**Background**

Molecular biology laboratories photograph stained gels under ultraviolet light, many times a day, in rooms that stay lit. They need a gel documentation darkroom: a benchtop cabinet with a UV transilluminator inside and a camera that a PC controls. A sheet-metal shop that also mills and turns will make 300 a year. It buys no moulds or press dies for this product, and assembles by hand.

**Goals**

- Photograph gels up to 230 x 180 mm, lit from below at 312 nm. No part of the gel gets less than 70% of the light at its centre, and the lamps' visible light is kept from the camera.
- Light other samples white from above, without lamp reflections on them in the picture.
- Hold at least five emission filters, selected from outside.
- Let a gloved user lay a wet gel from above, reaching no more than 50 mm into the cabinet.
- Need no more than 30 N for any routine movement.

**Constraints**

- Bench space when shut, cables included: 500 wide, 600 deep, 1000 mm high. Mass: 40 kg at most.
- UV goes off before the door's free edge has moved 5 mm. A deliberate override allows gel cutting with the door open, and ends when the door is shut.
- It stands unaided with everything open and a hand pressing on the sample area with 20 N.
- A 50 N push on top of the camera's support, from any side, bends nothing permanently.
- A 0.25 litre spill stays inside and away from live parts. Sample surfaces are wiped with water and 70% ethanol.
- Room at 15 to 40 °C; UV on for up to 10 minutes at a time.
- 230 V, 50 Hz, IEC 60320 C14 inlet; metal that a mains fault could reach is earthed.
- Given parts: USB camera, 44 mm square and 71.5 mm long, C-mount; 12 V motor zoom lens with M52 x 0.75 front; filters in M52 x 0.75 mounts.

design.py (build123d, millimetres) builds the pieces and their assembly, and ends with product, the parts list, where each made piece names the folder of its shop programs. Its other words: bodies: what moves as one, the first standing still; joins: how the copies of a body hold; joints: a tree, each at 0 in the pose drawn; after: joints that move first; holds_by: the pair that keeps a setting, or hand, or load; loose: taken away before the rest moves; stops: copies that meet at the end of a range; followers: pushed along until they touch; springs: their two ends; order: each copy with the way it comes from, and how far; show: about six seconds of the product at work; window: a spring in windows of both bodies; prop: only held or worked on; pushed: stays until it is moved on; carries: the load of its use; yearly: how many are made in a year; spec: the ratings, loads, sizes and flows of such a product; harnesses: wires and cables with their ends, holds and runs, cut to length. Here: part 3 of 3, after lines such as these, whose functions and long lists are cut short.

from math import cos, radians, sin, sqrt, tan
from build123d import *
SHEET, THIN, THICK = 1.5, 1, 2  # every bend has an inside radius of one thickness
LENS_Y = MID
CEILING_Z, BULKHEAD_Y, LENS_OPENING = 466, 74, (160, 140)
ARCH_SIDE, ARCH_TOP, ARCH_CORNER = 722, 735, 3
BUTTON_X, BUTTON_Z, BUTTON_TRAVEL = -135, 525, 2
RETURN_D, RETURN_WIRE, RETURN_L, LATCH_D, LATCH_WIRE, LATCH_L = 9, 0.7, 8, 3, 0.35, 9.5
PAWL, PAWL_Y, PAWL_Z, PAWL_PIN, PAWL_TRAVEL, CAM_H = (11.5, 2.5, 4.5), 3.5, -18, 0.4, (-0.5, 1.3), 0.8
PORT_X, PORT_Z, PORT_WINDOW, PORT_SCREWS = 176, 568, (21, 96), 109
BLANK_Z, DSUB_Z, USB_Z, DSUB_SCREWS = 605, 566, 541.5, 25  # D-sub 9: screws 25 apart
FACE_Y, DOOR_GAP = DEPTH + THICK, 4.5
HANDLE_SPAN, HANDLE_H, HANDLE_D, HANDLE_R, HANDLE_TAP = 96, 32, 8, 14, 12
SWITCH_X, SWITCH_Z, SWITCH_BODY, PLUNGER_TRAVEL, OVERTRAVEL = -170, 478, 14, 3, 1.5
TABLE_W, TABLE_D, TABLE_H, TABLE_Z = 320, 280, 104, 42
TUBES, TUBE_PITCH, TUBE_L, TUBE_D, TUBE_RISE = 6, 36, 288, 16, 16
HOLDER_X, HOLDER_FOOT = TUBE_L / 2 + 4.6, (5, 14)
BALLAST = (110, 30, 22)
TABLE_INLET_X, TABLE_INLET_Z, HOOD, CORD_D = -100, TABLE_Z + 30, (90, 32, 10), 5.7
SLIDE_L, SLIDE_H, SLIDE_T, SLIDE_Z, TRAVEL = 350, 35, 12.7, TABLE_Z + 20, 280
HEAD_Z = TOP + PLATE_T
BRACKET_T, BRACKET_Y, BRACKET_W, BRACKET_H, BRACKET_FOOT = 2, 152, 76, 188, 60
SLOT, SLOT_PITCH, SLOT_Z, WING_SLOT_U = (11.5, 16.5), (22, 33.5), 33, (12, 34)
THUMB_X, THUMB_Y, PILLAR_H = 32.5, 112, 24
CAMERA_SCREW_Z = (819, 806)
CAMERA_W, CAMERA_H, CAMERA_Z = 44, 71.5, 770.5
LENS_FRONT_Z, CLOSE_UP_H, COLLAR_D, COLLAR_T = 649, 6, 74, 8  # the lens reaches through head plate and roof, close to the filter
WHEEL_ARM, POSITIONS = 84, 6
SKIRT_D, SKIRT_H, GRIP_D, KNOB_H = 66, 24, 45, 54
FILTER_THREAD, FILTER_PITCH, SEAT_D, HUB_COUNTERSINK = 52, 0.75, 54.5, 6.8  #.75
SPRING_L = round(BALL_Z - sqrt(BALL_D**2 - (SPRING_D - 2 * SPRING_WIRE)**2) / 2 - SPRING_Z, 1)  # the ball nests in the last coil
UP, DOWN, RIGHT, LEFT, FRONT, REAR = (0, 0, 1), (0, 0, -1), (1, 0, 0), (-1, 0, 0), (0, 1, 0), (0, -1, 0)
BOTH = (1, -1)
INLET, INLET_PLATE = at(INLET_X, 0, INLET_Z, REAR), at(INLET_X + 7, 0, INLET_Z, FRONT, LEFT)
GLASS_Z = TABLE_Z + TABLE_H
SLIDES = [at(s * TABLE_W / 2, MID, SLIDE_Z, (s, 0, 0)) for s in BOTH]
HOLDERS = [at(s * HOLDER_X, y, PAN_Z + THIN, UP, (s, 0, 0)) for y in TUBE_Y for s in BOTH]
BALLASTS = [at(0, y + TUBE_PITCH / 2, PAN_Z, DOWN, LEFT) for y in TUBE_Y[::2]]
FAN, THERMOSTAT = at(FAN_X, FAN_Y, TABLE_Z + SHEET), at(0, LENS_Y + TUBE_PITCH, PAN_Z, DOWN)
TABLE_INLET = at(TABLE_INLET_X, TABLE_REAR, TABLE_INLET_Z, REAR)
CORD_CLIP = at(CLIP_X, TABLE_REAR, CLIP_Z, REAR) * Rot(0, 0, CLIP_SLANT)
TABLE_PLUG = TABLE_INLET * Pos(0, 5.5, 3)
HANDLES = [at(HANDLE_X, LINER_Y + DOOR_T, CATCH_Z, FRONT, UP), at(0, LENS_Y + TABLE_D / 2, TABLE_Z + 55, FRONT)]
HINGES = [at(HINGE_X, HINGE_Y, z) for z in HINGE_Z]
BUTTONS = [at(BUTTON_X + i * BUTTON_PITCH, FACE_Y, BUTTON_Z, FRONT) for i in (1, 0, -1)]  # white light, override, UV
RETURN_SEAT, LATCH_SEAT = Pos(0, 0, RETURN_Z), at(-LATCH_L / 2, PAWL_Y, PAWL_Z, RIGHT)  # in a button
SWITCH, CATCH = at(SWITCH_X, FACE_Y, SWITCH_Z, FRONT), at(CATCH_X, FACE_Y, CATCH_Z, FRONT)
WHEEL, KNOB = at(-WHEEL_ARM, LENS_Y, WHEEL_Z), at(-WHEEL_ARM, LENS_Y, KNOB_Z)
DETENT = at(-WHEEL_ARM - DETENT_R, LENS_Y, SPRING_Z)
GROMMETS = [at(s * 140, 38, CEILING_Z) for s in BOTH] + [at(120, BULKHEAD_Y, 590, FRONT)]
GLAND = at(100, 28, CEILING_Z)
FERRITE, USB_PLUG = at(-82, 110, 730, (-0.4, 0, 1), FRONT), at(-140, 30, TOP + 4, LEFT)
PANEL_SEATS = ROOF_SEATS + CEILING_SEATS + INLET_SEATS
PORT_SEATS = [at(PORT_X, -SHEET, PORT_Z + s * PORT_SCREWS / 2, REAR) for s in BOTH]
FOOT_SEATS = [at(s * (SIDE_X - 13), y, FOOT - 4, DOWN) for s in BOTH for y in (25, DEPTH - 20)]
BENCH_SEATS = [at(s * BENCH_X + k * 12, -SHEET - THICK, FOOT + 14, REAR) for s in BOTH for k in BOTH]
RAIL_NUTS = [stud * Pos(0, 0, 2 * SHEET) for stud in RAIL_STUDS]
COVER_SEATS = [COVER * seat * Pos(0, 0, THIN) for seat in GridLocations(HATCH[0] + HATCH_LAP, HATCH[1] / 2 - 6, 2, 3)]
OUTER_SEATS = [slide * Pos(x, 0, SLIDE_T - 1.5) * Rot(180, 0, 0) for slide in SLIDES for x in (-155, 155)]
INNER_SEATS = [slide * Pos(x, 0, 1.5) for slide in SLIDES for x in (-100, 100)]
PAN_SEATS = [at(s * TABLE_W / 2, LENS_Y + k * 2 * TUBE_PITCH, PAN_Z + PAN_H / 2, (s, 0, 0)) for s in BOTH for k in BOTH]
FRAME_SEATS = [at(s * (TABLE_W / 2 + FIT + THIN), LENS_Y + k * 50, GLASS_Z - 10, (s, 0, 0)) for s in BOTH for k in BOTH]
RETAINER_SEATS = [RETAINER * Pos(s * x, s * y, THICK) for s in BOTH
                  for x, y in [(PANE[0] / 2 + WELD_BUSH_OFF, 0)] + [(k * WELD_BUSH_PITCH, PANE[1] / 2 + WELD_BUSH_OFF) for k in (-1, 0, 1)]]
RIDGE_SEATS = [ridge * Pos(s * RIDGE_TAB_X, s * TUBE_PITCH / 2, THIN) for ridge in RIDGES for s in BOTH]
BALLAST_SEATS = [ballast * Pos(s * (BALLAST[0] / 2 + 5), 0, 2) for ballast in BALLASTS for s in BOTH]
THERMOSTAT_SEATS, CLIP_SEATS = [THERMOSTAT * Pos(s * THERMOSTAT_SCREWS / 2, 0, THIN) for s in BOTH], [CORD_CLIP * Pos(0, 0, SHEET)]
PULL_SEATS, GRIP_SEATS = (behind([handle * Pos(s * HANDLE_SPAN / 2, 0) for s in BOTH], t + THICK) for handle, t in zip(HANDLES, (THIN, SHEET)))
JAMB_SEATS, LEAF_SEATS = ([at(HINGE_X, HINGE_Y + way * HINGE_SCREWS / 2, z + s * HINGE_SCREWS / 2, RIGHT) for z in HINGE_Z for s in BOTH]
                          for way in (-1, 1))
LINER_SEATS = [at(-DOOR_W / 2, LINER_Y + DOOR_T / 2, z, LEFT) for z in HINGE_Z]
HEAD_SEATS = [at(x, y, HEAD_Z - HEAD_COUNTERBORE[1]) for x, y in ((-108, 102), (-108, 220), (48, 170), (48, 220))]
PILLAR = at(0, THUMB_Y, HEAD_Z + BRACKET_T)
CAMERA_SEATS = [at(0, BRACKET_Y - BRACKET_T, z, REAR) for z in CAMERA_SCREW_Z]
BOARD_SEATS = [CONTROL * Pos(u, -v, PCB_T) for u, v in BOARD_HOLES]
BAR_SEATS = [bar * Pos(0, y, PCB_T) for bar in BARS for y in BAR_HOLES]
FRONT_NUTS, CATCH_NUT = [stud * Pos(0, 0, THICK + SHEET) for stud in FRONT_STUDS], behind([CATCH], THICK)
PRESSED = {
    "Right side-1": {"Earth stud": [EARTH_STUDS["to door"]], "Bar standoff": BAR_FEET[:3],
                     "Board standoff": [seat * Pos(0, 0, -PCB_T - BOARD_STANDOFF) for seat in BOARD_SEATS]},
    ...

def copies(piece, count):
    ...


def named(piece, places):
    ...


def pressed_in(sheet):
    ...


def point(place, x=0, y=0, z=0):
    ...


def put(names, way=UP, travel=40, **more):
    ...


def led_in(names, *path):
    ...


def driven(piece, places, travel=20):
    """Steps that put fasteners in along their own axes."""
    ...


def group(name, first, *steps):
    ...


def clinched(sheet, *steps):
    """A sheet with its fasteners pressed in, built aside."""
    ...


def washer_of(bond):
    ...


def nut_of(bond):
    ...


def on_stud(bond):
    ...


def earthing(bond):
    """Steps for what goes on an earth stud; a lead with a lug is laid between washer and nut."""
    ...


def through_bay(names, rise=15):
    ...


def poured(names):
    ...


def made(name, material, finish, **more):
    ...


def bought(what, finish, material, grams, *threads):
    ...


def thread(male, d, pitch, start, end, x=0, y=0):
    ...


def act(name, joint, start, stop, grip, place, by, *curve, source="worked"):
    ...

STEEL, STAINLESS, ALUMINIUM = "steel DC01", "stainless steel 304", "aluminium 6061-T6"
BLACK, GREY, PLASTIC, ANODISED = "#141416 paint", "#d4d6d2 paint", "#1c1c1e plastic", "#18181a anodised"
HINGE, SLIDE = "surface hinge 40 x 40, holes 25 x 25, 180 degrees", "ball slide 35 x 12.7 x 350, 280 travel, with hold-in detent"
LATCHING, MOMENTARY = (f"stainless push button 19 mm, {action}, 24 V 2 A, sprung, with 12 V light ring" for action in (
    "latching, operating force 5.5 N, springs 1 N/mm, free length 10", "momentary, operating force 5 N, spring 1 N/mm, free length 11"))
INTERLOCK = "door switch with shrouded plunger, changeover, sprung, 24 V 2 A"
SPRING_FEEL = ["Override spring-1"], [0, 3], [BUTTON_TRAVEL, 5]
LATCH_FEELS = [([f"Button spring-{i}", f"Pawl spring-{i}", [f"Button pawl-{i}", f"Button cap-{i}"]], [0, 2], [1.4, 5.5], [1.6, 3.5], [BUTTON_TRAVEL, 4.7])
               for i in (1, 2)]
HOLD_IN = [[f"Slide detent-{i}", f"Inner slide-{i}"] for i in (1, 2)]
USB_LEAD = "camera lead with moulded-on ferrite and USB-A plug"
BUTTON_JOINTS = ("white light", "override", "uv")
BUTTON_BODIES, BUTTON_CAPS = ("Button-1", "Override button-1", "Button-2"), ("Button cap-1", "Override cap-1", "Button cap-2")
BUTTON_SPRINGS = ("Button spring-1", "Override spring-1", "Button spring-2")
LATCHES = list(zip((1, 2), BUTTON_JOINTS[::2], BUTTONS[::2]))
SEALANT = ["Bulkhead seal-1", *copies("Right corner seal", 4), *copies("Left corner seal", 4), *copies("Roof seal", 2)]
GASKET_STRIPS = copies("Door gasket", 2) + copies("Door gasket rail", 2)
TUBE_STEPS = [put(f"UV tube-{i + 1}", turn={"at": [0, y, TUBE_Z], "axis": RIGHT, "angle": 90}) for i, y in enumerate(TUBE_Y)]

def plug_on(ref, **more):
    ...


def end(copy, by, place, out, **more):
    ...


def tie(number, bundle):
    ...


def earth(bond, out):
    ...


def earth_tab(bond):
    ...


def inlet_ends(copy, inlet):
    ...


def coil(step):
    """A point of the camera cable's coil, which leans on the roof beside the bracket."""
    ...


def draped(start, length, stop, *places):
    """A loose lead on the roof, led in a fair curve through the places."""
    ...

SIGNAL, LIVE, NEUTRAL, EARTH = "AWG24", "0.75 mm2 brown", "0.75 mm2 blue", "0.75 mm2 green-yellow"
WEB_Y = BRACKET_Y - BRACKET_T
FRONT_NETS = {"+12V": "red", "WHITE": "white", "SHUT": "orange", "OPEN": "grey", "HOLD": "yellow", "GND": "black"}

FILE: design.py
FRONT_PAIR, PAN_PAIR = [-165, 235, CEILING_Z + 4], [-85, 225, TABLE_Z + 6.5]  # where the plug pairs lie
HARNESSES = [
    {"name": "Mains", "after": "Mains inlet-1",
     "ends": {"inlet": inlet_ends("Mains inlet-1", INLET)["inlet"], "board": plug_on("J1", keyed="white housing")},
     "holds": {"t1": tie(1, 5), "t2": tie(2, 5)}, "runs": [{"via": ["inlet", 135, "t1", 145, "t2", 100, "board"], "cover": "sleeve"}],
     "wires": [["L", "inlet.L", "board.1", LIVE, 0.5], ["N", "inlet.N", "board.2", NEUTRAL, 0.5]]},
    {"name": "Earth", "after": washer_of("to inlet"),
     "ends": {"inlet": inlet_ends("Mains inlet-1", INLET)["pin"], "stud": earth("to inlet", LEFT)},
     "runs": [["inlet", 170, [-150, 48, 595], [-138, 35, 560], [-130, 22, 490], "stud"]], "wires": [["PE", "inlet.1", "stud.1", EARTH]]},
    *[{"name": f"Earth of the {bond}", "after": washer_of(f"to {bond}"), "ends": {"cabinet": earth(f"to {bond}", out), bond: earth_tab(bond)},
       "runs": [["cabinet", length, *via, bond]], "wires": [["PE", "cabinet.1", f"{bond}.1", EARTH]]}
      for bond, out, length, *via in (("panel", RIGHT, 200, [0, 35, 490], [-45, 25, 530]), ("front", LEFT, 150, [115, 320, 485], [125, 355, 495]),
                                      ("door", DOWN, 185, [175, 335, 330], [140, 355, 345]))],
    {"name": "White light right", "after": "Mains inlet-1", "ends": {"board": plug_on("J4"), "bar": {"board": "LED bar-1", "ref": "J1", "fitted_in_place": True}},
     "runs": [["board", 330, point(GROMMETS[0], z=20), point(GROMMETS[0], z=-8), [185, 35, 380], "bar"]],
     "wires": [["WHITE", "board.1", "bar.1", f"{SIGNAL} red", 0.12], ["GND", "board.2", "bar.2", f"{SIGNAL} black", 0.12]]},
    {"name": "White light left", "after": "Mains inlet-1", "ends": {"board": plug_on("J5"), "bar": {"board": "LED bar-2", "ref": "J1", "fitted_in_place": True}},
     "holds": {"t3": tie(3, 2.4), "t4": tie(4, 2.4)},
     "runs": [["board", 165, [110, 35, 540], "t4", 145, "t3", 275, point(GROMMETS[1], z=12), point(GROMMETS[1], z=-8), [-185, 35, 380], "bar"]],
     "wires": [["WHITE", "board.1", "bar.1", f"{SIGNAL} red", 0.12], ["GND", "board.2", "bar.2", f"{SIGNAL} black", 0.12]]},
    {"name": "Front", "after": "Mains inlet-1",
     "ends": {"board": plug_on("J3"), "socket": end("Ceiling-1", "Micro-Fit 2x3", FRONT_PAIR, REAR, row=RIGHT, fitted_in_place=True)},
     "holds": {"t5": tie(5, 4.2), "t6": tie(6, 4.2)},
     "runs": [{"via": ["board", 330, point(GROMMETS[2], z=-14), point(GROMMETS[2], z=14), "t5", 170, "t6", 82, "socket"], "cover": "ties"}],
     "wires": [[net, f"board.{pin}", f"socket.{pin}", f"{SIGNAL} {colour}", 0.25] for pin, (net, colour) in enumerate(FRONT_NETS.items(), 1)]},
    # Soldered on the bench; each button's ring shows that its circuit is on
    {"name": "Front panel loom", "after": "Door switch-1",
     "ends": {"plug": end("Ceiling-1", "Micro-Fit 2x3", FRONT_PAIR, FRONT, row=RIGHT, mates="Front.socket", after="@Front panel-1"),
              "door": end("Door switch-1", "solder", point(SWITCH, z=-26), REAR, row=RIGHT, pitch=4),
              **{name + part: end(body, "solder", point(button, s * 4, 0, -24), REAR, row=UP, pitch=6)
                 for name, body, button in zip(("white", "override", "uv"), BUTTON_BODIES, BUTTONS) for part, s in (("", 1), (" ring", -1))}},
     "holds": {"fork": {"at": [BUTTON_X, 305, 505], "along": FRONT}},
     "runs": [{"via": ["plug", 90, "fork"], "cover": "ties"}, ["fork", 75, "door"],
              *[["fork", length, name + part] for name, length in (("white", 72), ("override", 62), ("uv", 72)) for part in ("", " ring")]],
     "wires": [[net, a, b, f"{SIGNAL} {FRONT_NETS.get(net, 'violet')}", 0.25] for net, *stops in (
         ("+12V", "plug.1", "white.1", "uv.1"), ("WHITE", "plug.2", "white.2", "white ring.1"), ("UV_ON", "uv ring.1", "uv.2", "door.1"),
         ("SHUT", "plug.3", "door.2"), ("OPEN", "plug.4", "override.1", "door.3"), ("HOLD", "plug.5", "override.2", "override ring.1"),
         ("GND", "plug.6", "white ring.2", "override ring.2", "uv ring.2"))
         for a, b in zip(stops, stops[1:])]},
    # A sheathed flex, clamped by the ceiling's gland and by a screwed clip on the table; its earth core is the longest
    {"name": "Table cable", "after": "Table plug-1",
     "ends": {"board": plug_on("J2", keyed="red housing", fitted_in_place=True), "stud": earth("to table", RIGHT),
              "sheath": {"by": "strip", "at": point(GLAND, z=36), "along": DOWN},
              "table": end("Mains inlet-2", "C13", point(TABLE_PLUG, 44, 0, 10), RIGHT, drawn="Table plug-1")},
     "holds": {"gland": {"by": "Cable gland-1", "at": point(GLAND, z=14), "along": DOWN},
               "clip": {"by": "Cord clip-1", "at": point(CORD_CLIP, 0, 11, CORD_D / 2 + SHEET), "along": [round(v, 3) for v in Plane(CORD_CLIP).x_dir]}},
     "runs": [{"via": ["board", 90, point(GLAND, 16, 0, 58), "sheath"], "cover": "sleeve"},
              ["stud", 100, point(GLAND, -24, 0, 30), point(GLAND, -14, 0, 58), "sheath"],
              ["sheath", 22, "gland", 560, [120, 26, 330], [165, 28, 190], [110, 34, 125], "clip", 56, "table"]],
     "wires": [["N_UV", "board.1", "sheath.1", NEUTRAL, 0.4], ["L_UV", "board.2", "sheath.2", LIVE, 0.4], ["PE", "stud.1", "sheath.3", EARTH]],
     "cables": [{"kind": "3x0.75 black PUR flex cable", "d": CORD_D, "from": "sheath", "to": "table",
                 "cores": [["N_UV", "1", "1", "blue", 0.4], ["L_UV", "2", "2", "brown", 0.4], ["PE", "3", "3", "green-yellow", 0]]}]},
    {"name": "Table mains", "after": washer_of("table"),
     "ends": {**inlet_ends("Mains inlet-2", TABLE_INLET), "stud": earth("table", RIGHT), "fan": end("Fan-1", "lead", point(FAN, -30, -20, 12), LEFT, row=FRONT, pitch=4),
              "socket": end("Table housing-1", "Mini-Fit 3", PAN_PAIR, REAR, row=RIGHT)},
     "holds": {"fork": {"at": [TABLE_INLET_X + 20, 130, TABLE_Z + 16], "along": FRONT}},
     "runs": [["inlet", 60, "fork"], ["pin", 70, "fork"], ["stud", 50, "fork"], ["fan", 180, "fork"], ["fork", 110, "socket"]],
     "wires": [["PE", "pin.1", "stud.1", EARTH], ["PE", "stud.1", "socket.3", EARTH],
               *[[net, f"inlet.{tab}", f"{to}.{pin}", f"0.5 mm2 {colour}", 0.3] for pin, tab, net, colour in ((1, "N", "N_UV", "blue"), (2, "L", "L_UV", "brown"))
                 for to in ("socket", "fan")]]},
    # Wired on the bench; with the housing's lead it lets the pan stand beside the table. The fan runs on when the thermostat opens
    {"name": "Ballast feed", "after": washer_of("pan"),
     "ends": {"plug": end("Table housing-1", "Mini-Fit 3", PAN_PAIR, FRONT, row=RIGHT, mates="Table mains.socket", after="@Lamp pan-1"),
              "stud": earth("pan", RIGHT), "cutout": end("Thermostat-1", "spade 4.8", point(THERMOSTAT, z=18), DOWN, row=FRONT, pitch=10),
              **{f"b{i + 1}": end(f"Ballast-{i + 1}", "spring", point(ballast, 35, 0, BALLAST[2]), DOWN, row=RIGHT, pitch=5) for i, ballast in enumerate(BALLASTS)}},
     "holds": {"fork": {"at": [-55, 165, TABLE_Z + 18], "along": REAR}},
     "runs": [["plug", 160, [-70, 275, TABLE_Z + 8], [-55, 230, TABLE_Z + 10], "fork"], ["fork", 70, "stud"], ["fork", 120, "cutout"], ["fork", 65, "b1", 95, "b2", 95, "b3"]],
     "wires": [["PE", "plug.3", "stud.1", EARTH], ["L_UV", "plug.2", "cutout.1", "0.5 mm2 brown", 0.3],
               *[[net, a, b, f"0.5 mm2 {colour}", 0.3] for net, colour, *stops in (("N_UV", "blue", "plug.1", "b1.1", "b2.1", "b3.1"),
                                                                                   ("L_LAMPS", "brown", "cutout.2", "b1.2", "b2.2", "b3.2"))
                 for a, b in zip(stops, stops[1:])]]},

    *[{"name": f"Cathode {i + 1}", "after": "Reflector ridge-1",
       "ends": {"ballast": end(f"Ballast-{i // 4 + 1}", "spring", point(BALLASTS[i // 4], -s * BALLAST[0] / 2, 8 if i % 4 > 1 else -8, 14), (s, 0, 0), row=FRONT, pitch=4),
                "holder": end(f"Lamp holder-{i + 1}", "spring", point(holder, -HOLDER_FOOT[0] / 2, 0, -9), (-s, 0, 0), row=FRONT, pitch=5)},
       "runs": [["ballast", 90, "holder"]], "wires": [[f"K{i + 1}{pin}", f"ballast.{k}", f"holder.{k}", "0.5 mm2 white", 0.2] for k, pin in enumerate("AB", 1)]}
      for i, (holder, s) in enumerate(zip(HOLDERS, BOTH * TUBES))],
    {"name": "Bonding lead", "after": "Pillar-1",
     "ends": {"camera": end("Camera bolt-1", "ring M4", point(CAMERA_SEATS[0], z=0.8), (-0.92, 0, -0.38), row=REAR),
              "pillar": end("Pillar-1", "ring M5", point(PILLAR, z=PILLAR_H), (0.6, 0.8, 0), row=UP)},
     "holds": {name: {"tie": "Camera bracket-1", "at": [-SLOT_PITCH[0] / 2, WEB_Y - 1.4, HEAD_Z + SLOT_Z + row * SLOT_PITCH[1] + shift], "along": DOWN}
               for name, row, shift in (("upper", 2, 4), ("lower", 1, -5))},
     "runs": [["camera", 56, [-19, WEB_Y - 3, 800], "upper", 43, "lower", 60, [2, 140, 694], "pillar"]], "wires": [["PE", "camera.1", "pillar.1", "1.5 mm2 black"]]},
    {"name": "Lens cable",
     "ends": {"plug": end("Lens socket-1", "D-sub 9", [PORT_X, -40.7, DSUB_Z], REAR, drawn="Lens plug-1"),
              "lens": end("Zoom lens-1", "lead", [29, 168, CAMERA_Z - 4], (0.8, 0, 0.6)), "camera": end("Camera-1", "barrel", [CAMERA_W / 2, 203, 802], RIGHT, row=FRONT)},
     "runs": [draped("plug", 440, "lens", (178, -62, 566), (197, -78, 580), (222, -60, 612), (226, -25, 642),
                     (200, 20, 655), (160, 70, 660), (115, 120, 695), (82, 155, 752), (55, 167, 782)),
              draped("plug", 490, "camera", (182, -62, 562), (210, -76, 566), (240, -60, 602), (237, -26, 642),
                     (206, 22, 658), (165, 78, 660), (120, 135, 695), (88, 185, 758), (70, 201, 794))],
     "cables": [{"kind": "4x0.25 grey cable", "d": 5.5, "from": "plug", "to": "lens",
                 "cores": [[net, str(pin), str(pin), colour, 0.05] for pin, (net, colour) in enumerate(
                     (("ZOOM", "yellow"), ("FOCUS", "green"), ("IRIS", "white"), ("COMMON", "brown")), 1)]},
                {"kind": "2x0.25 black cable", "d": 4, "from": "plug", "to": "camera", "cores": [["CAMERA", "5", "1", "red", 0.25], ["GND", "9", "2", "black", 0.25]]}]},
    {"name": "Camera cable",
     "ends": {"camera": end("Camera-1", "mould", [12, LENS_Y, CAMERA_Z + CAMERA_H], UP),
              "pc": end("Camera plug-1", "mould", point(USB_PLUG), RIGHT)},
     "holds": {"ferrite": {"by": "Ferrite-1", "at": point(FERRITE, z=12), "along": (0.4, 0, -1)}},
     "runs": [draped("camera", 1180, "ferrite", (8, 190, 860), (-10, 190, 870), (-28, 188, 856), (-40, 182, 820), (-48, 168, 780),
                     (-58, 152, 742), (-76, 143, 706), (-104, 137, 684), *[coil(step) for step in range(2, 18)], (-88, 84, 722), (-108, 110, 716),
                     (-136, 104, 699), (-158, 90, 695), (-168, 86, 712), (-152, 95, 737), (-125, 103, 756), (-103, 108, 761), (-93, 110, 755)),
              draped("ferrite", 174, "pc", (-76, 108, 712), (-72, 92, 686), (-80, 64, 665), (-100, 40, 653), (-122, 31, 649))],
     "cables": [{"kind": "black USB cable", "d": 4.5, "from": "camera", "to": "pc", "amps": 0.5}]}]

product = {
    "name": "Gel documentation darkroom with UV transilluminator",
    "yearly": 300,
    "pieces": {
        **{k: v for name in ("Floor", "Left side", "Right side", "Roof", "Ceiling", "Bulkhead", "Back", "Service panel", "Inlet plate",
                             "Connector plate", "Door liner", "Slide bracket", "Table housing", "Window retainer", "Camera bracket", "Bracket foot",
                             "Ceiling cover", "Air baffle", "Drip hood", "Handle plate", "Bench bracket")
           for k, v in made(name, STEEL, BLACK).items()},
        **made("Hinge strip", "mild steel S235", BLACK), **made("Front panel", STEEL, GREY), **made("Door", STEEL, GREY),
        **made("Rating label", "PET", "white plastic"), **made("Service label", "PET", "white plastic"),
        **made("Serial label", "PET", "white plastic"), **made("Warning label", "PET", "#e0d030 plastic"),
        **made("Door gasket", "foam", "black rubber"), **made("Door gasket rail", "foam", "black rubber"), **made("Light collar", "foam", "black rubber"),
        **made("Handle", STAINLESS, "stainless steel"), **made("Window frame", STAINLESS, "stainless steel"),
        **made("Window rim", STAINLESS, "stainless steel"),
        **made("Lamp pan", "aluminium 5052-H32", "aluminium"), **made("Reflector ridge", "aluminium 5052-H32", "aluminium"),
        **{k: v for name in ("Window seal", "Rim seal", "Bulkhead seal", "Right corner seal", "Left corner seal", "Roof seal")
           for k, v in made(name, "silicone", "black rubber").items()},
        **made("Head plate", ALUMINIUM, ANODISED), **made("Camera spacer", ALUMINIUM, ANODISED),
        **made("Filter wheel", ALUMINIUM, ANODISED), **made("Filter ring", ALUMINIUM, ANODISED), **made("Selector knob", ALUMINIUM, ANODISED),
        **made("Wheel bush", "brass C360", "brass"),
        **made("Wheel shaft", "stainless steel 303", "stainless steel"), **made("Detent spring", "spring steel", "steel"),
        **made("Control board", "FR4", "green plastic"), **made("LED bar", "FR4", "white plastic"),
        "Foot": bought("screw-on rubber foot 25 x 10", "black rubber", "rubber", 5),
        "Hinge fixed leaf": bought(HINGE, BLACK, "zinc", 25), "Hinge door leaf": bought(HINGE, BLACK, "zinc", 25),
        "Door magnet": bought("neodymium pot magnet 16 x 4.5 with M4 stud, 65 N on coated sheet, catalogue rating 95 N on bare steel", "nickel", "steel", 7,
                              thread(True, 4, 0.7, 0, -8)),
        "Door switch": bought(INTERLOCK, PLASTIC, "PA6", 8), "Door switch plunger": bought(INTERLOCK, PLASTIC, "PA6", 1),
        **{body: bought(what, "stainless steel", STAINLESS, 16, thread(True, 19, 1, 0, -12)) for body, what in (("Button", LATCHING), ("Override button", MOMENTARY))},
        "Button cap": bought(LATCHING, "stainless steel", STAINLESS, 2), "Override cap": bought(MOMENTARY, "stainless steel", STAINLESS, 2),
        "Button spring": bought(LATCHING, "steel", "spring steel", 0.5), "Override spring": bought(MOMENTARY, "steel", "spring steel", 0.5),
        "Button pawl": bought(LATCHING, "steel", "spring steel", 0.7), "Pawl spring": bought(LATCHING, "steel", "spring steel", 0.1),
        "Button nut": bought("panel nut M19 x 1", "nickel", "brass", 3, thread(False, 19, 1, 0, 3)),
        "Outer slide": bought(SLIDE, "zinc steel", "steel", 240), "Inner slide": bought(SLIDE, "zinc steel", "steel", 120),
        "Slide detent": bought(SLIDE, "black rubber", "rubber NBR", 1),
        "Lamp holder": bought("G5 twist lamp holder, snap-in, spring contacts", "white plastic", "PC", 5),
        "UV tube": bought("UV-B fluorescent tube lamp T5 G5 8 W 312 nm", "white glass", "glass", 28),
        "Ballast": bought("electronic ballast 230 V for two 8 W tubes, class II", "white plastic", "PC", 70),
        "Fan": bought("fan 60 x 60 x 25, 230 V 2 W", PLASTIC, "PBT-GF30", 70),
        "Window": bought("UV-pass filter glass ZWB3 (UG5 type) 276 x 226 x 4, polished, 312 nm passed, visible light blocked", "#35205e glass", "glass", 710),
        "Thermostat": bought("bimetal thermostat KSD301, opens at 60 C, 250 V 10 A", PLASTIC, "bakelite", 6),
        "Table plug": bought("IEC 60320 C13 plug, angled, moulded on its cord", PLASTIC, "PVC", 30),
        "Cord clip": bought("P-clip for 6 mm cable, stainless, rubber-lined", "stainless steel", STAINLESS, 4),
        "Gel": {**bought("agarose gel 100 x 70 x 7", "#e8b8a0 plastic", "agarose", 48), "prop": True},
        "Emission filter": bought("bandpass filter 590 nm in screw-in mount M52 x 0.75", "orange glass", "glass", 16, thread(True, FILTER_THREAD, FILTER_PITCH, 0, 2.5)),
        "Camera": bought("USB CCD camera 2 megapixel, C-mount, 12 V 3 W", BLACK, "aluminium", 220, thread(False, 25.4, 0.794, 0, 5),
                         *[{"male": False, "d": d, "pitch": pitch, "from": [0, -CAMERA_W / 2, z - CAMERA_Z], "to": [0, 8.5 - CAMERA_W / 2, z - CAMERA_Z]}
                           for z, d, pitch in zip(CAMERA_SCREW_Z, (4, 3), (0.7, 0.5))]),
        "Zoom lens": bought("motor zoom lens 8-48 mm, C-mount that slips to set its angle, 12 V 1 W", BLACK, "aluminium", 480, thread(True, 25.4, 0.794, 0, 3.8),
                            thread(False, 52, 0.75, LENS_FRONT_Z - CAMERA_Z, LENS_FRONT_Z - CAMERA_Z + 4)),
        "Close-up lens": bought("close-up lens +1.5, M52 x 0.75", BLACK, "glass", 25, thread(True, 52, 0.75, 0, 2.5)),
        "Thumb screw": bought("knurled thumb screw M5 x 10, tall head 22", PLASTIC, "PA6", 8, thread(True, 5, 0.8, 0, -10)),
        "Knurled knob": bought("knurled knob 22 with stud M5 x 10", PLASTIC, "PA6", 10, thread(True, 5, 0.8, 0, -10)),
        "Pillar": bought("hexagon spacer M5 x 24, male-female", "nickel", "brass", 16, thread(True, 5, 0.8, 0, -10), thread(False, 5, 0.8, PILLAR_H, PILLAR_H - 13)),
        "Mains inlet": bought("IEC 60320 C14 mains inlet 250 V, snap-in, with fuse T2A 5 x 20", PLASTIC, "PA6", 15),
        "Lens socket": bought("D-sub 9 socket, right-angled", "nickel", "steel", 9, *[thread(False, 2.84, 0.635, 0, -6, y=s * DSUB_SCREWS / 2) for s in BOTH]),
        "USB socket": bought("USB-B socket, right-angled", "nickel", "brass", 4),
        "Blanking plug": bought("snap-in blanking plug 9.5", PLASTIC, "PA6", 1),
        "Jack post": bought("D-sub jack post 4-40", "nickel", "brass", 1, thread(True, 2.84, 0.635, 0, -6), thread(False, 2.84, 0.635, 4.7, 0.7)),
        "Lens plug": bought("D-sub 9 plug with hood", PLASTIC, "PVC", 20),
        "Plug screw": bought("D-sub thumb screw 4-40", PLASTIC, "steel", 2, thread(True, 2.84, 0.635, -23, -27.5)),
        "Ferrite": bought(USB_LEAD, PLASTIC, "ferrite", 15),
        "Camera plug": bought(USB_LEAD, PLASTIC, "PVC", 8),
        "Lock washer": bought("serrated lock washer DIN 6798 A 4.3", "stainless steel", STAINLESS, 0.2),
        **dict.fromkeys(("Grommet", "Bulkhead grommet"), bought("rubber membrane grommet for a 12 hole", "black rubber", "rubber", 1)),
        "Weld bush": bought("tapped weld stud ISO 13918 IT M3 x 6", "stainless steel", STAINLESS, 0.6, thread(False, 3, 0.5, 0, 5)),
        "Flange nut": bought("serrated flange nut M4", "zinc steel", "steel", 1.5, thread(False, 4, 0.7, 0, 4.5)),
        "Earth tab": bought("earth tab 6.3 with M4 eye", "nickel", "brass", 1),
        "Door pin": bought("self-clinching pin 4 x 10", "stainless steel", STAINLESS, 1),
        "Tie mount": bought("adhesive cable tie mount 19 x 19", PLASTIC, "PA6", 1),
        **{name: {"bought": size, "finish": "stainless steel"} for name, size in {
            "Screw M4x6": "ISO7380 M4x6", "Screw M4x8": "ISO7380 M4x8", "Screw M4x10": "ISO7380 M4x10", "Screw M3x6": "ISO7380 M3x6",
            "Screw M3x5": "ISO7380 M3x5", "Screw M4x12": "ISO7380 M4x12", "Hub screw": "ISO10642 M3x10", "Camera screw": "ISO7380 M3x25",
            "Camera bolt": "ISO4017 M4x25", "Head screw": "ISO4762 M4x16",
            "Hinge screw": "ISO10642 M4x10", "Set screw": "ISO4026 M5x10", "Fan screw": "TAPPING 4.8x13",
            "Nut M4": "ISO4032 M4", "Washer": "ISO7089 M4", "Circlip": "DIN6799 8", "Detent ball": "BALL 6", "Gland nut": "ISO4035 M12x1.5",
            "Clinch nut M4": "CLINCH M4", "Clinch nut M3": "CLINCH M3", "Stud": "STUD M4x10", "Earth stud": "STUD M4x10", "Earth nut": "ISO4032 M4",
            "Board standoff": "STANDOFF M3x16", "Bar standoff": "STANDOFF M3x6", "Pan standoff": "STANDOFF M4x4"}.items()},
        "Cable gland": {"bought": "GLAND M12"}},
    "bodies": {
        "cabinet": ["Floor-1"],
        "door": ["Door-1", "Door liner-1", *GASKET_STRIPS, "Handle-1", "Handle plate-1", *copies("Hinge door leaf", 3), *pressed_in("Door liner-1"), *on_stud("door"),
                 *named("Screw M4x12", PULL_SEATS), *named("Screw M4x6", LINER_SEATS), *named("Hinge screw", LEAF_SEATS)],
        "table": ["Table housing-1", "Air baffle-1", "Drip hood-1", "Lamp pan-1", "Window frame-1", "Window rim-1", "Rim seal-1", "Window retainer-1", "Window-1", "Window seal-1",
                  "Handle-2", "Handle plate-2", "Fan-1", "Thermostat-1", "Mains inlet-2", "Table plug-1", "Cord clip-1",
                  *copies("Inner slide", 2), *copies("Reflector ridge", 5), *copies("Lamp holder", 12), *copies("UV tube", TUBES), *copies("Ballast", 3),
                  *copies("Fan screw", 4), *copies("Weld bush", 8), *pressed_in("Table housing-1"), *pressed_in("Lamp pan-1"),
                  *named("Screw M4x6", INNER_SEATS + PAN_SEATS + FRAME_SEATS + CLIP_SEATS), *named("Screw M4x12", GRIP_SEATS),
                  *named("Screw M3x6", RIDGE_SEATS + BALLAST_SEATS + RETAINER_SEATS), *copies("Screw M3x5", 2), *on_stud("table"), *on_stud("pan")],
        "gel": ["Gel-1"],
        "wheel": ["Selector knob-1", "Wheel shaft-1", "Filter wheel-1", "Emission filter-1", "Circlip-1", "Set screw-1",
                  *copies("Filter ring", POSITIONS), *copies("Hub screw", 3)],
        "ball": ["Detent ball-1"], "plunger": ["Door switch plunger-1"],
        **{f"{name} cap": [cap] for name, cap in zip(BUTTON_JOINTS, BUTTON_CAPS)},
        **{f"{name} pawl": [f"Button pawl-{i}"] for i, name, button in LATCHES}},
    "joins": [
        # The roof is butt-welded to the sides and dressed; the laps are spot-welded
        *[[f"{side} side-1", panel, "weld"] for side in ("Left", "Right") for panel in ("Floor-1", "Ceiling-1", "Bulkhead-1", "Roof-1", "Back-1")],
        ["Bulkhead-1", "Ceiling-1", "weld"], ["Inlet plate-1", "Ceiling-1", "weld"], ["Back-1", "Floor-1", "weld"], ["Back-1", "Ceiling-1", "weld"],
        ["Bulkhead-1", "Roof-1", "weld"], ["Hinge strip-1", "Right side-1", "weld"], ["Bracket foot-1", "Camera bracket-1", "weld"],
        ["Air baffle-1", "Table housing-1", "weld"], ["Drip hood-1", "Table housing-1", "weld"],
        *[[seal, sheet, "glue"] for seal, sheet in zip(SEALANT, ["Bulkhead-1", *(["Floor-1"] * 2 + ["Ceiling-1"] * 2) * 2, "Roof-1", "Roof-1"])],
        *[[bush, "Window frame-1", "weld"] for bush in copies("Weld bush", 8)],
        *[[name, sheet, "press"] for sheet in PRESSED for name in pressed_in(sheet)],
        *[[label, "Service panel-1", "glue"] for label in (*copies("Rating label", 2), "Service label-1", "Serial label-1", "Warning label-1")],
        *[[mount, sheet, "glue"] for mount, sheet in zip(copies("Tie mount", 6), ["Bulkhead-1"] * 5 + ["Ceiling-1"])],
        *[[strip, "Door liner-1", "glue"] for strip in GASKET_STRIPS], ["Light collar-1", "Head plate-1", "glue"],
        *[["Window seal-1", piece, "glue"] for piece in ("Window frame-1", "Window-1", "Window retainer-1")],
        ["Window rim-1", "Window frame-1", "weld"], *[["Rim seal-1", piece, "glue"] for piece in ("Window frame-1", "Window rim-1")],
        ["Wheel bush-1", "Head plate-1", "glue"], *[[ring, "Filter wheel-1", "glue"] for ring in copies("Filter ring", POSITIONS)],  # retaining compound
        ["Lens socket-1", "Control board-1", "solder"], ["USB socket-1", "Control board-1", "solder"],
        ["Mains inlet-1", "Inlet plate-1", "snap"], ["Blanking plug-1", "Connector plate-1", "snap"],
        ["Door switch-1", "Front panel-1", "snap"], ["Mains inlet-2", "Table housing-1", "snap"],
        *[[holder, "Lamp pan-1", "snap"] for holder in copies("Lamp holder", 12)]],
    "joints": [
        {"name": "door", "type": "hinge", "on": "cabinet", "moves": "door", "at": point(HINGES[0]), "axis": DOWN, "range": [0, 180],
         "holds_by": ["Door magnet-1", "Door liner-1"]},
        {"name": "drawer", "type": "slide", "on": "cabinet", "moves": "table", "at": point(SLIDES[0]), "axis": FRONT, "range": [0, TRAVEL], "after": {"door": 110},
         "holds_by": HOLD_IN[0]},
        {"name": "gel", "type": "slide", "on": "table", "moves": "gel", "at": [0, LENS_Y, GLASS_Z], "axis": UP, "range": [0, 60], "loose": True,
         "after": {"door": 110, "drawer": TRAVEL}},
        {"name": "filter", "type": "hinge", "on": "cabinet", "moves": "wheel", "at": point(KNOB), "axis": UP, "holds_by": ["Detent ball-1", "Selector knob-1"]},
        {"name": "detent", "type": "slide", "on": "cabinet", "moves": "ball", "at": point(DETENT), "axis": UP, "range": [-0.8, 0]},
        {"name": "interlock", "type": "slide", "on": "cabinet", "moves": "plunger", "at": point(SWITCH), "axis": FRONT, "range": [-OVERTRAVEL, PLUNGER_TRAVEL],
         "after": {"door": 110}},
        *[{"name": name, "type": "slide", "on": "cabinet", "moves": f"{name} cap", "at": point(button), "axis": REAR, "range": [0, BUTTON_TRAVEL]}
          for name, button in zip(BUTTON_JOINTS, BUTTONS)],
        *[{"name": f"{name} latch", "type": "slide", "on": "cabinet", "moves": f"{name} pawl", "at": point(button * LATCH_SEAT), "axis": RIGHT, "range": PAWL_TRAVEL}
          for i, name, button in LATCHES]],
    "stops": [{"joint": "door", "at": 0, "between": ["Door liner-1", "Door magnet-1"]},
              {"joint": "door", "at": 180, "between": ["Hinge door leaf-1", "Hinge fixed leaf-1"]},
              *[{"joint": "drawer", "at": end, "between": ["Inner slide-1", "Outer slide-1"]} for end in (0, TRAVEL)],
              *[{"joint": name, "at": end, "between": [cap, body]}
                for name, cap, body in zip(BUTTON_JOINTS, BUTTON_CAPS, BUTTON_BODIES) for end in (0, BUTTON_TRAVEL)]],
    "followers": [{"joint": "detent", "between": ["Detent ball-1", "Selector knob-1"], "toward": 1},
                  {"joint": "interlock", "between": ["Door switch plunger-1", "Door pin-1"], "toward": 1},
                  *[{"joint": f"{name} latch", "between": [f"Button pawl-{i}", f"Button cap-{i}"], "pushed": True} for i, name, button in LATCHES]],
    "springs": [{"copy": "Detent spring-1", "from": ["cabinet", point(DETENT)], "to": ["ball", point(DETENT, z=SPRING_L)]},
                *[{"copy": spring, "from": ["cabinet", point(button * RETURN_SEAT)], "to": [f"{name} cap", point(button * RETURN_SEAT, z=RETURN_L)]}
                  for name, spring, button in zip(BUTTON_JOINTS, BUTTON_SPRINGS, BUTTONS)],
                *[{"copy": f"Pawl spring-{i}", "from": ["cabinet", point(button * LATCH_SEAT)], "to": [f"{name} pawl", point(button * LATCH_SEAT, z=LATCH_L)],
                   "window": True} for i, name, button in LATCHES]],
    "carries": [{"on": ["Window-1"], "newtons": 20}],
    "order": [
        *[clinched(sheet) for sheet in ("Floor-1", "Left side-1", "Ceiling-1", "Inlet plate-1", "Roof-1", "Connector plate-1")],
        clinched("Right side-1", put("Hinge strip-1", LEFT)),
        {"put": ["@Floor-1"]}, put("@Left side-1", LEFT), put("@Ceiling-1", RIGHT), put("@Right side-1", RIGHT),
        put("Bulkhead-1", UP, 200), put("@Inlet plate-1", REAR), put("@Roof-1"), put("Back-1", REAR), poured(SEALANT),
        put(copies("Foot", 4), DOWN), *driven("Screw M4x10", FOOT_SEATS),
        put(copies("Bench bracket", 2), REAR), *driven("Screw M4x8", BENCH_SEATS),
        put("Head plate-1"), put("Wheel bush-1"), *driven("Lock washer", HEAD_SEATS), put(copies("Head screw", 4)),
        group("wheel", "Filter wheel-1", put(copies("Filter ring", POSITIONS)), put("Wheel shaft-1"), put(copies("Hub screw", 3), DOWN)),
        led_in("@wheel", [0, 0, -80], [84, 25, 0], [0, 0, -300], [0, 300, 0]), put("Circlip-1", LEFT),
        put("Detent spring-1"), put("Detent ball-1"), put("Selector knob-1"), put("Set screw-1", FRONT),
        put(copies("Grommet", 2)), put("Bulkhead grommet-1", REAR, 90), put("Cable gland-1"), put("Gland nut-1", DOWN),
        put(copies("Tie mount", 4), REAR, 90), put("Tie mount-5", FRONT), put("Tie mount-6"),
        *[led_in(names, [-40 * s, 0, 0], [0, 330, 0]) for i, s in enumerate(BOTH) for names in (f"LED bar-{i + 1}", named("Screw M3x6", BAR_SEATS[3 * i:3 * i + 3]))],
        group("control", "Control board-1", put(["Lens socket-1", "USB socket-1"], LEFT)),
        led_in("@control", [-30, 0, 0], [0, 0, -3], [0, -80, 0]),
        led_in(named("Screw M3x6", BOARD_SEATS), [-45, 0, 0], [0, -90, 0]),
        put("@Connector plate-1", REAR), put(copies("Jack post", 2), REAR), put("Blanking plug-1", REAR),
        put("Mains inlet-1", REAR), *[through_bay(name) for bond in ("to inlet", "to panel") for name in on_stud(bond)], through_bay(washer_of("to table")),
        *earthing("to front"), *earthing("to door"),
        clinched("Lamp pan-1", put([*copies("Ballast", 3), "Thermostat-1"], DOWN), *driven("Screw M3x6", BALLAST_SEATS), put(copies("Screw M3x5", 2), DOWN),
                 put(copies("Lamp holder", 12)), put(copies("Reflector ridge", 5)), *driven("Screw M3x6", RIDGE_SEATS), *earthing("pan")),
        # Frame and glass lie face down on a flat plate, 10 thick and fitting inside the rim, while the silicone sets
        group("window", "Window frame-1", put("Window rim-1"), put(copies("Weld bush", 8), DOWN), put("Window-1", DOWN), poured(["Window seal-1"]), put("Window retainer-1", DOWN),
              *driven("Screw M3x6", RETAINER_SEATS), poured(["Rim seal-1"])),
        *[step for i, way in ((1, LEFT), (2, RIGHT)) for step in [clinched(
            f"Slide bracket-{i}", put([f"Outer slide-{i}", f"Inner slide-{i}", f"Slide detent-{i}"], way), *driven("Screw M4x6", OUTER_SEATS[2 * i - 2:2 * i]))]],
        clinched("Table housing-1", led_in("Air baffle-1", [0, 14, 0], [0, 0, 110]), put("Drip hood-1", REAR), put("Handle-2", FRONT), put("Handle plate-2", UP, 70),
                 *driven("Screw M4x12", GRIP_SEATS), put("Fan-1", UP, 110), put(copies("Fan screw", 4), DOWN), put("Mains inlet-2", REAR), *earthing("table"),
                 led_in("@Lamp pan-1", [0, 0, 90]), *driven("Screw M4x6", PAN_SEATS), *TUBE_STEPS, put("@window"), *driven("Screw M4x6", FRAME_SEATS),
                 put("@Slide bracket-1", RIGHT), put("@Slide bracket-2", LEFT), *driven("Screw M4x6", INNER_SEATS)),
        led_in("@Table housing-1", [0, 0, 30], [0, 400, 0]), led_in(named("Flange nut", RAIL_NUTS), [0, 0, 160], [0, 400, 0]),
        led_in("Table plug-1", [0, -18, 0], [150, 0, 0], [0, 0, 120], [0, 400, 0]), led_in("Cord clip-1", [0, -10, 0], [0, 0, 120], [0, 400, 0]),
        led_in(named("Screw M4x6", CLIP_SEATS), [0, -15, 0], [0, 0, 120], [0, 400, 0]), through_bay(nut_of("to table")),
        clinched("Front panel-1", put([*BUTTON_BODIES, *BUTTON_CAPS, *BUTTON_SPRINGS, *copies("Button pawl", 2), *copies("Pawl spring", 2)], FRONT),
                 put(copies("Button nut", 3), REAR), put(["Door switch-1", "Door switch plunger-1"], FRONT),
                 put("Door magnet-1", FRONT), *driven("Nut M4", CATCH_NUT), *earthing("front")),
        put("@Front panel-1", FRONT), *[led_in(nut, [0, -12, 0], [0, 0, 160 * (z < 200)], [-x, 0, 0], [0, -20, 0], [0, 0, 300 - z - 160 * (z < 200)], [0, 120, 0])
                                        for nut, (x, y, z) in zip(named("Flange nut", FRONT_NUTS), map(point, FRONT_NUTS))],
        led_in("Ceiling cover-1", [0, 0, -50], [0, 400, 0]), led_in(named("Screw M4x6", COVER_SEATS), [0, 0, -50], [0, 400, 0]),
        led_in("Emission filter-1", [0, 0, -240], [0, 260, 0]), led_in("Gel-1", [0, 0, 20], [0, 260, 0]),
        clinched("Door liner-1", put(GASKET_STRIPS[:2], REAR), put(GASKET_STRIPS[2:], REAR), *earthing("door")),
        group("door", "Door-1", put("Handle-1", FRONT), put("Handle plate-1", REAR), *driven("Screw M4x12", PULL_SEATS),
              put("@Door liner-1", REAR), *driven("Screw M4x6", LINER_SEATS),
              put([*copies("Hinge door leaf", 3), *copies("Hinge fixed leaf", 3)], RIGHT), *driven("Hinge screw", LEAF_SEATS)),
        put("@door", FRONT), *driven("Hinge screw", JAMB_SEATS),
        group("optics", "Camera-1", put("Zoom lens-1", DOWN), put("Close-up lens-1", DOWN)),
        group("camera", "Camera bracket-1", put("Bracket foot-1", REAR, 70), put("Camera spacer-1", FRONT), put("@optics", FRONT),
              put("Washer-1", REAR), put(["Camera bolt-1", "Camera screw-1"], REAR)),
        put("Light collar-1"), put("@camera", UP, 100), put([*copies("Thumb screw", 2), "Pillar-1"]), put("Knurled knob-1"),
        clinched("Service panel-1", *earthing("panel")), put("@Service panel-1", REAR), *driven("Screw M4x8", PANEL_SEATS), *driven("Screw M3x6", PORT_SEATS),
        put([*copies("Rating label", 2), "Service label-1", "Serial label-1", "Warning label-1"], REAR),
        put("Lens plug-1", REAR), put(copies("Plug screw", 2), REAR), put(["Camera plug-1", "Ferrite-1"])],
    "harnesses": HARNESSES,
    "spec": {
        "size": [410, 484, 849], "grams": 34000, "volts": 230, "watts": 110,  # the rating; it draws about 70
        "mates": [["Zoom lens-1", "C-mount male"], ["Camera-1", "C-mount female"]],
        "wetted": ["Window-1", "Window frame-1", "Window seal-1", "Window rim-1", "Rim seal-1"], "meets": ["water", "ethanol"], "range_c": [15, 40],
        "loads": [{"joint": "door", "newtons": 70}, {"joint": "drawer", "newtons": 150},
                  {"on": "Camera bracket-1", "newtons": 100, "way": FRONT, "at": [0, BRACKET_Y, HEAD_Z + BRACKET_H]},
                  {"on": "Front panel-1", "newtons": 100, "way": REAR, "at": [0, FACE_Y, ARCH_TOP]}],
        "acts": [
            # The magnet pulls with 65 N through the liner's coat; gasket and plunger push back with about 39
            act("door", "door", 0, 110, "Handle-1", point(HANDLES[0], z=HANDLE_H), ["Door magnet-1"],
                [0, 0], [0.1, 27], [0.5, 6], [2, 1.5], [110, 1]),
            act("drawer", "drawer", 0, TRAVEL, "Handle-2", point(HANDLES[1], z=HANDLE_H), HOLD_IN,
                [0, 6], [2, 18], [3.5, 10], [5.5, -3], [7.5, 4], [TRAVEL, 4]),
            act("lift", "gel", 0, 60, "Gel-1", [0, LENS_Y, GLASS_Z + 4], ["suction of the wet gel"], [0, 0], [0.5, 1], [2, 0.5], [60, 0.5]),
            act("push the table in", "drawer", TRAVEL, 0, "Handle-2", point(HANDLES[1], z=HANDLE_H), HOLD_IN,
                [TRAVEL, 4], [7.5, 4], [5, 18], [3.5, 10], [1.5, -3], [0, 2]),
            act("shut the door", "door", 110, 0, "Handle-1", point(HANDLES[0], z=HANDLE_H), ["Door magnet-1", "grease", "spring of the bought door switch"],
                [110, 1], [2, 1], [0.5, 2], [0.2, -5], [0, -27]),
            act("knob detent", "filter", 0, 360 / POSITIONS, "Selector knob-1", point(KNOB, GRIP_D / 2, 0, 40), ["Detent spring-1", ["Detent ball-1", "Selector knob-1"]],
                [0, 0], [0.5, 180], [5, 35], [55, 35], [59.5, -80], [60, 0]),
            *[act("key press", name, 0, BUTTON_TRAVEL, cap, point(button, z=1), *feel)
              for name, cap, button, feel in zip(BUTTON_JOINTS, BUTTON_CAPS, BUTTONS, (LATCH_FEELS[0], SPRING_FEEL, LATCH_FEELS[1]))]]},
    "show": [{"move": {"door": 110}, "seconds": 1}, {"move": {"drawer": TRAVEL}, "seconds": 1}, {"move": {"drawer": 0}, "seconds": 1},
             {"move": {"door": 0}, "seconds": 1}, {"move": {"filter": 360}, "seconds": 1}, {"move": {"uv": BUTTON_TRAVEL}, "seconds": 0.5},
             {"light": True, "seconds": 1}],
}
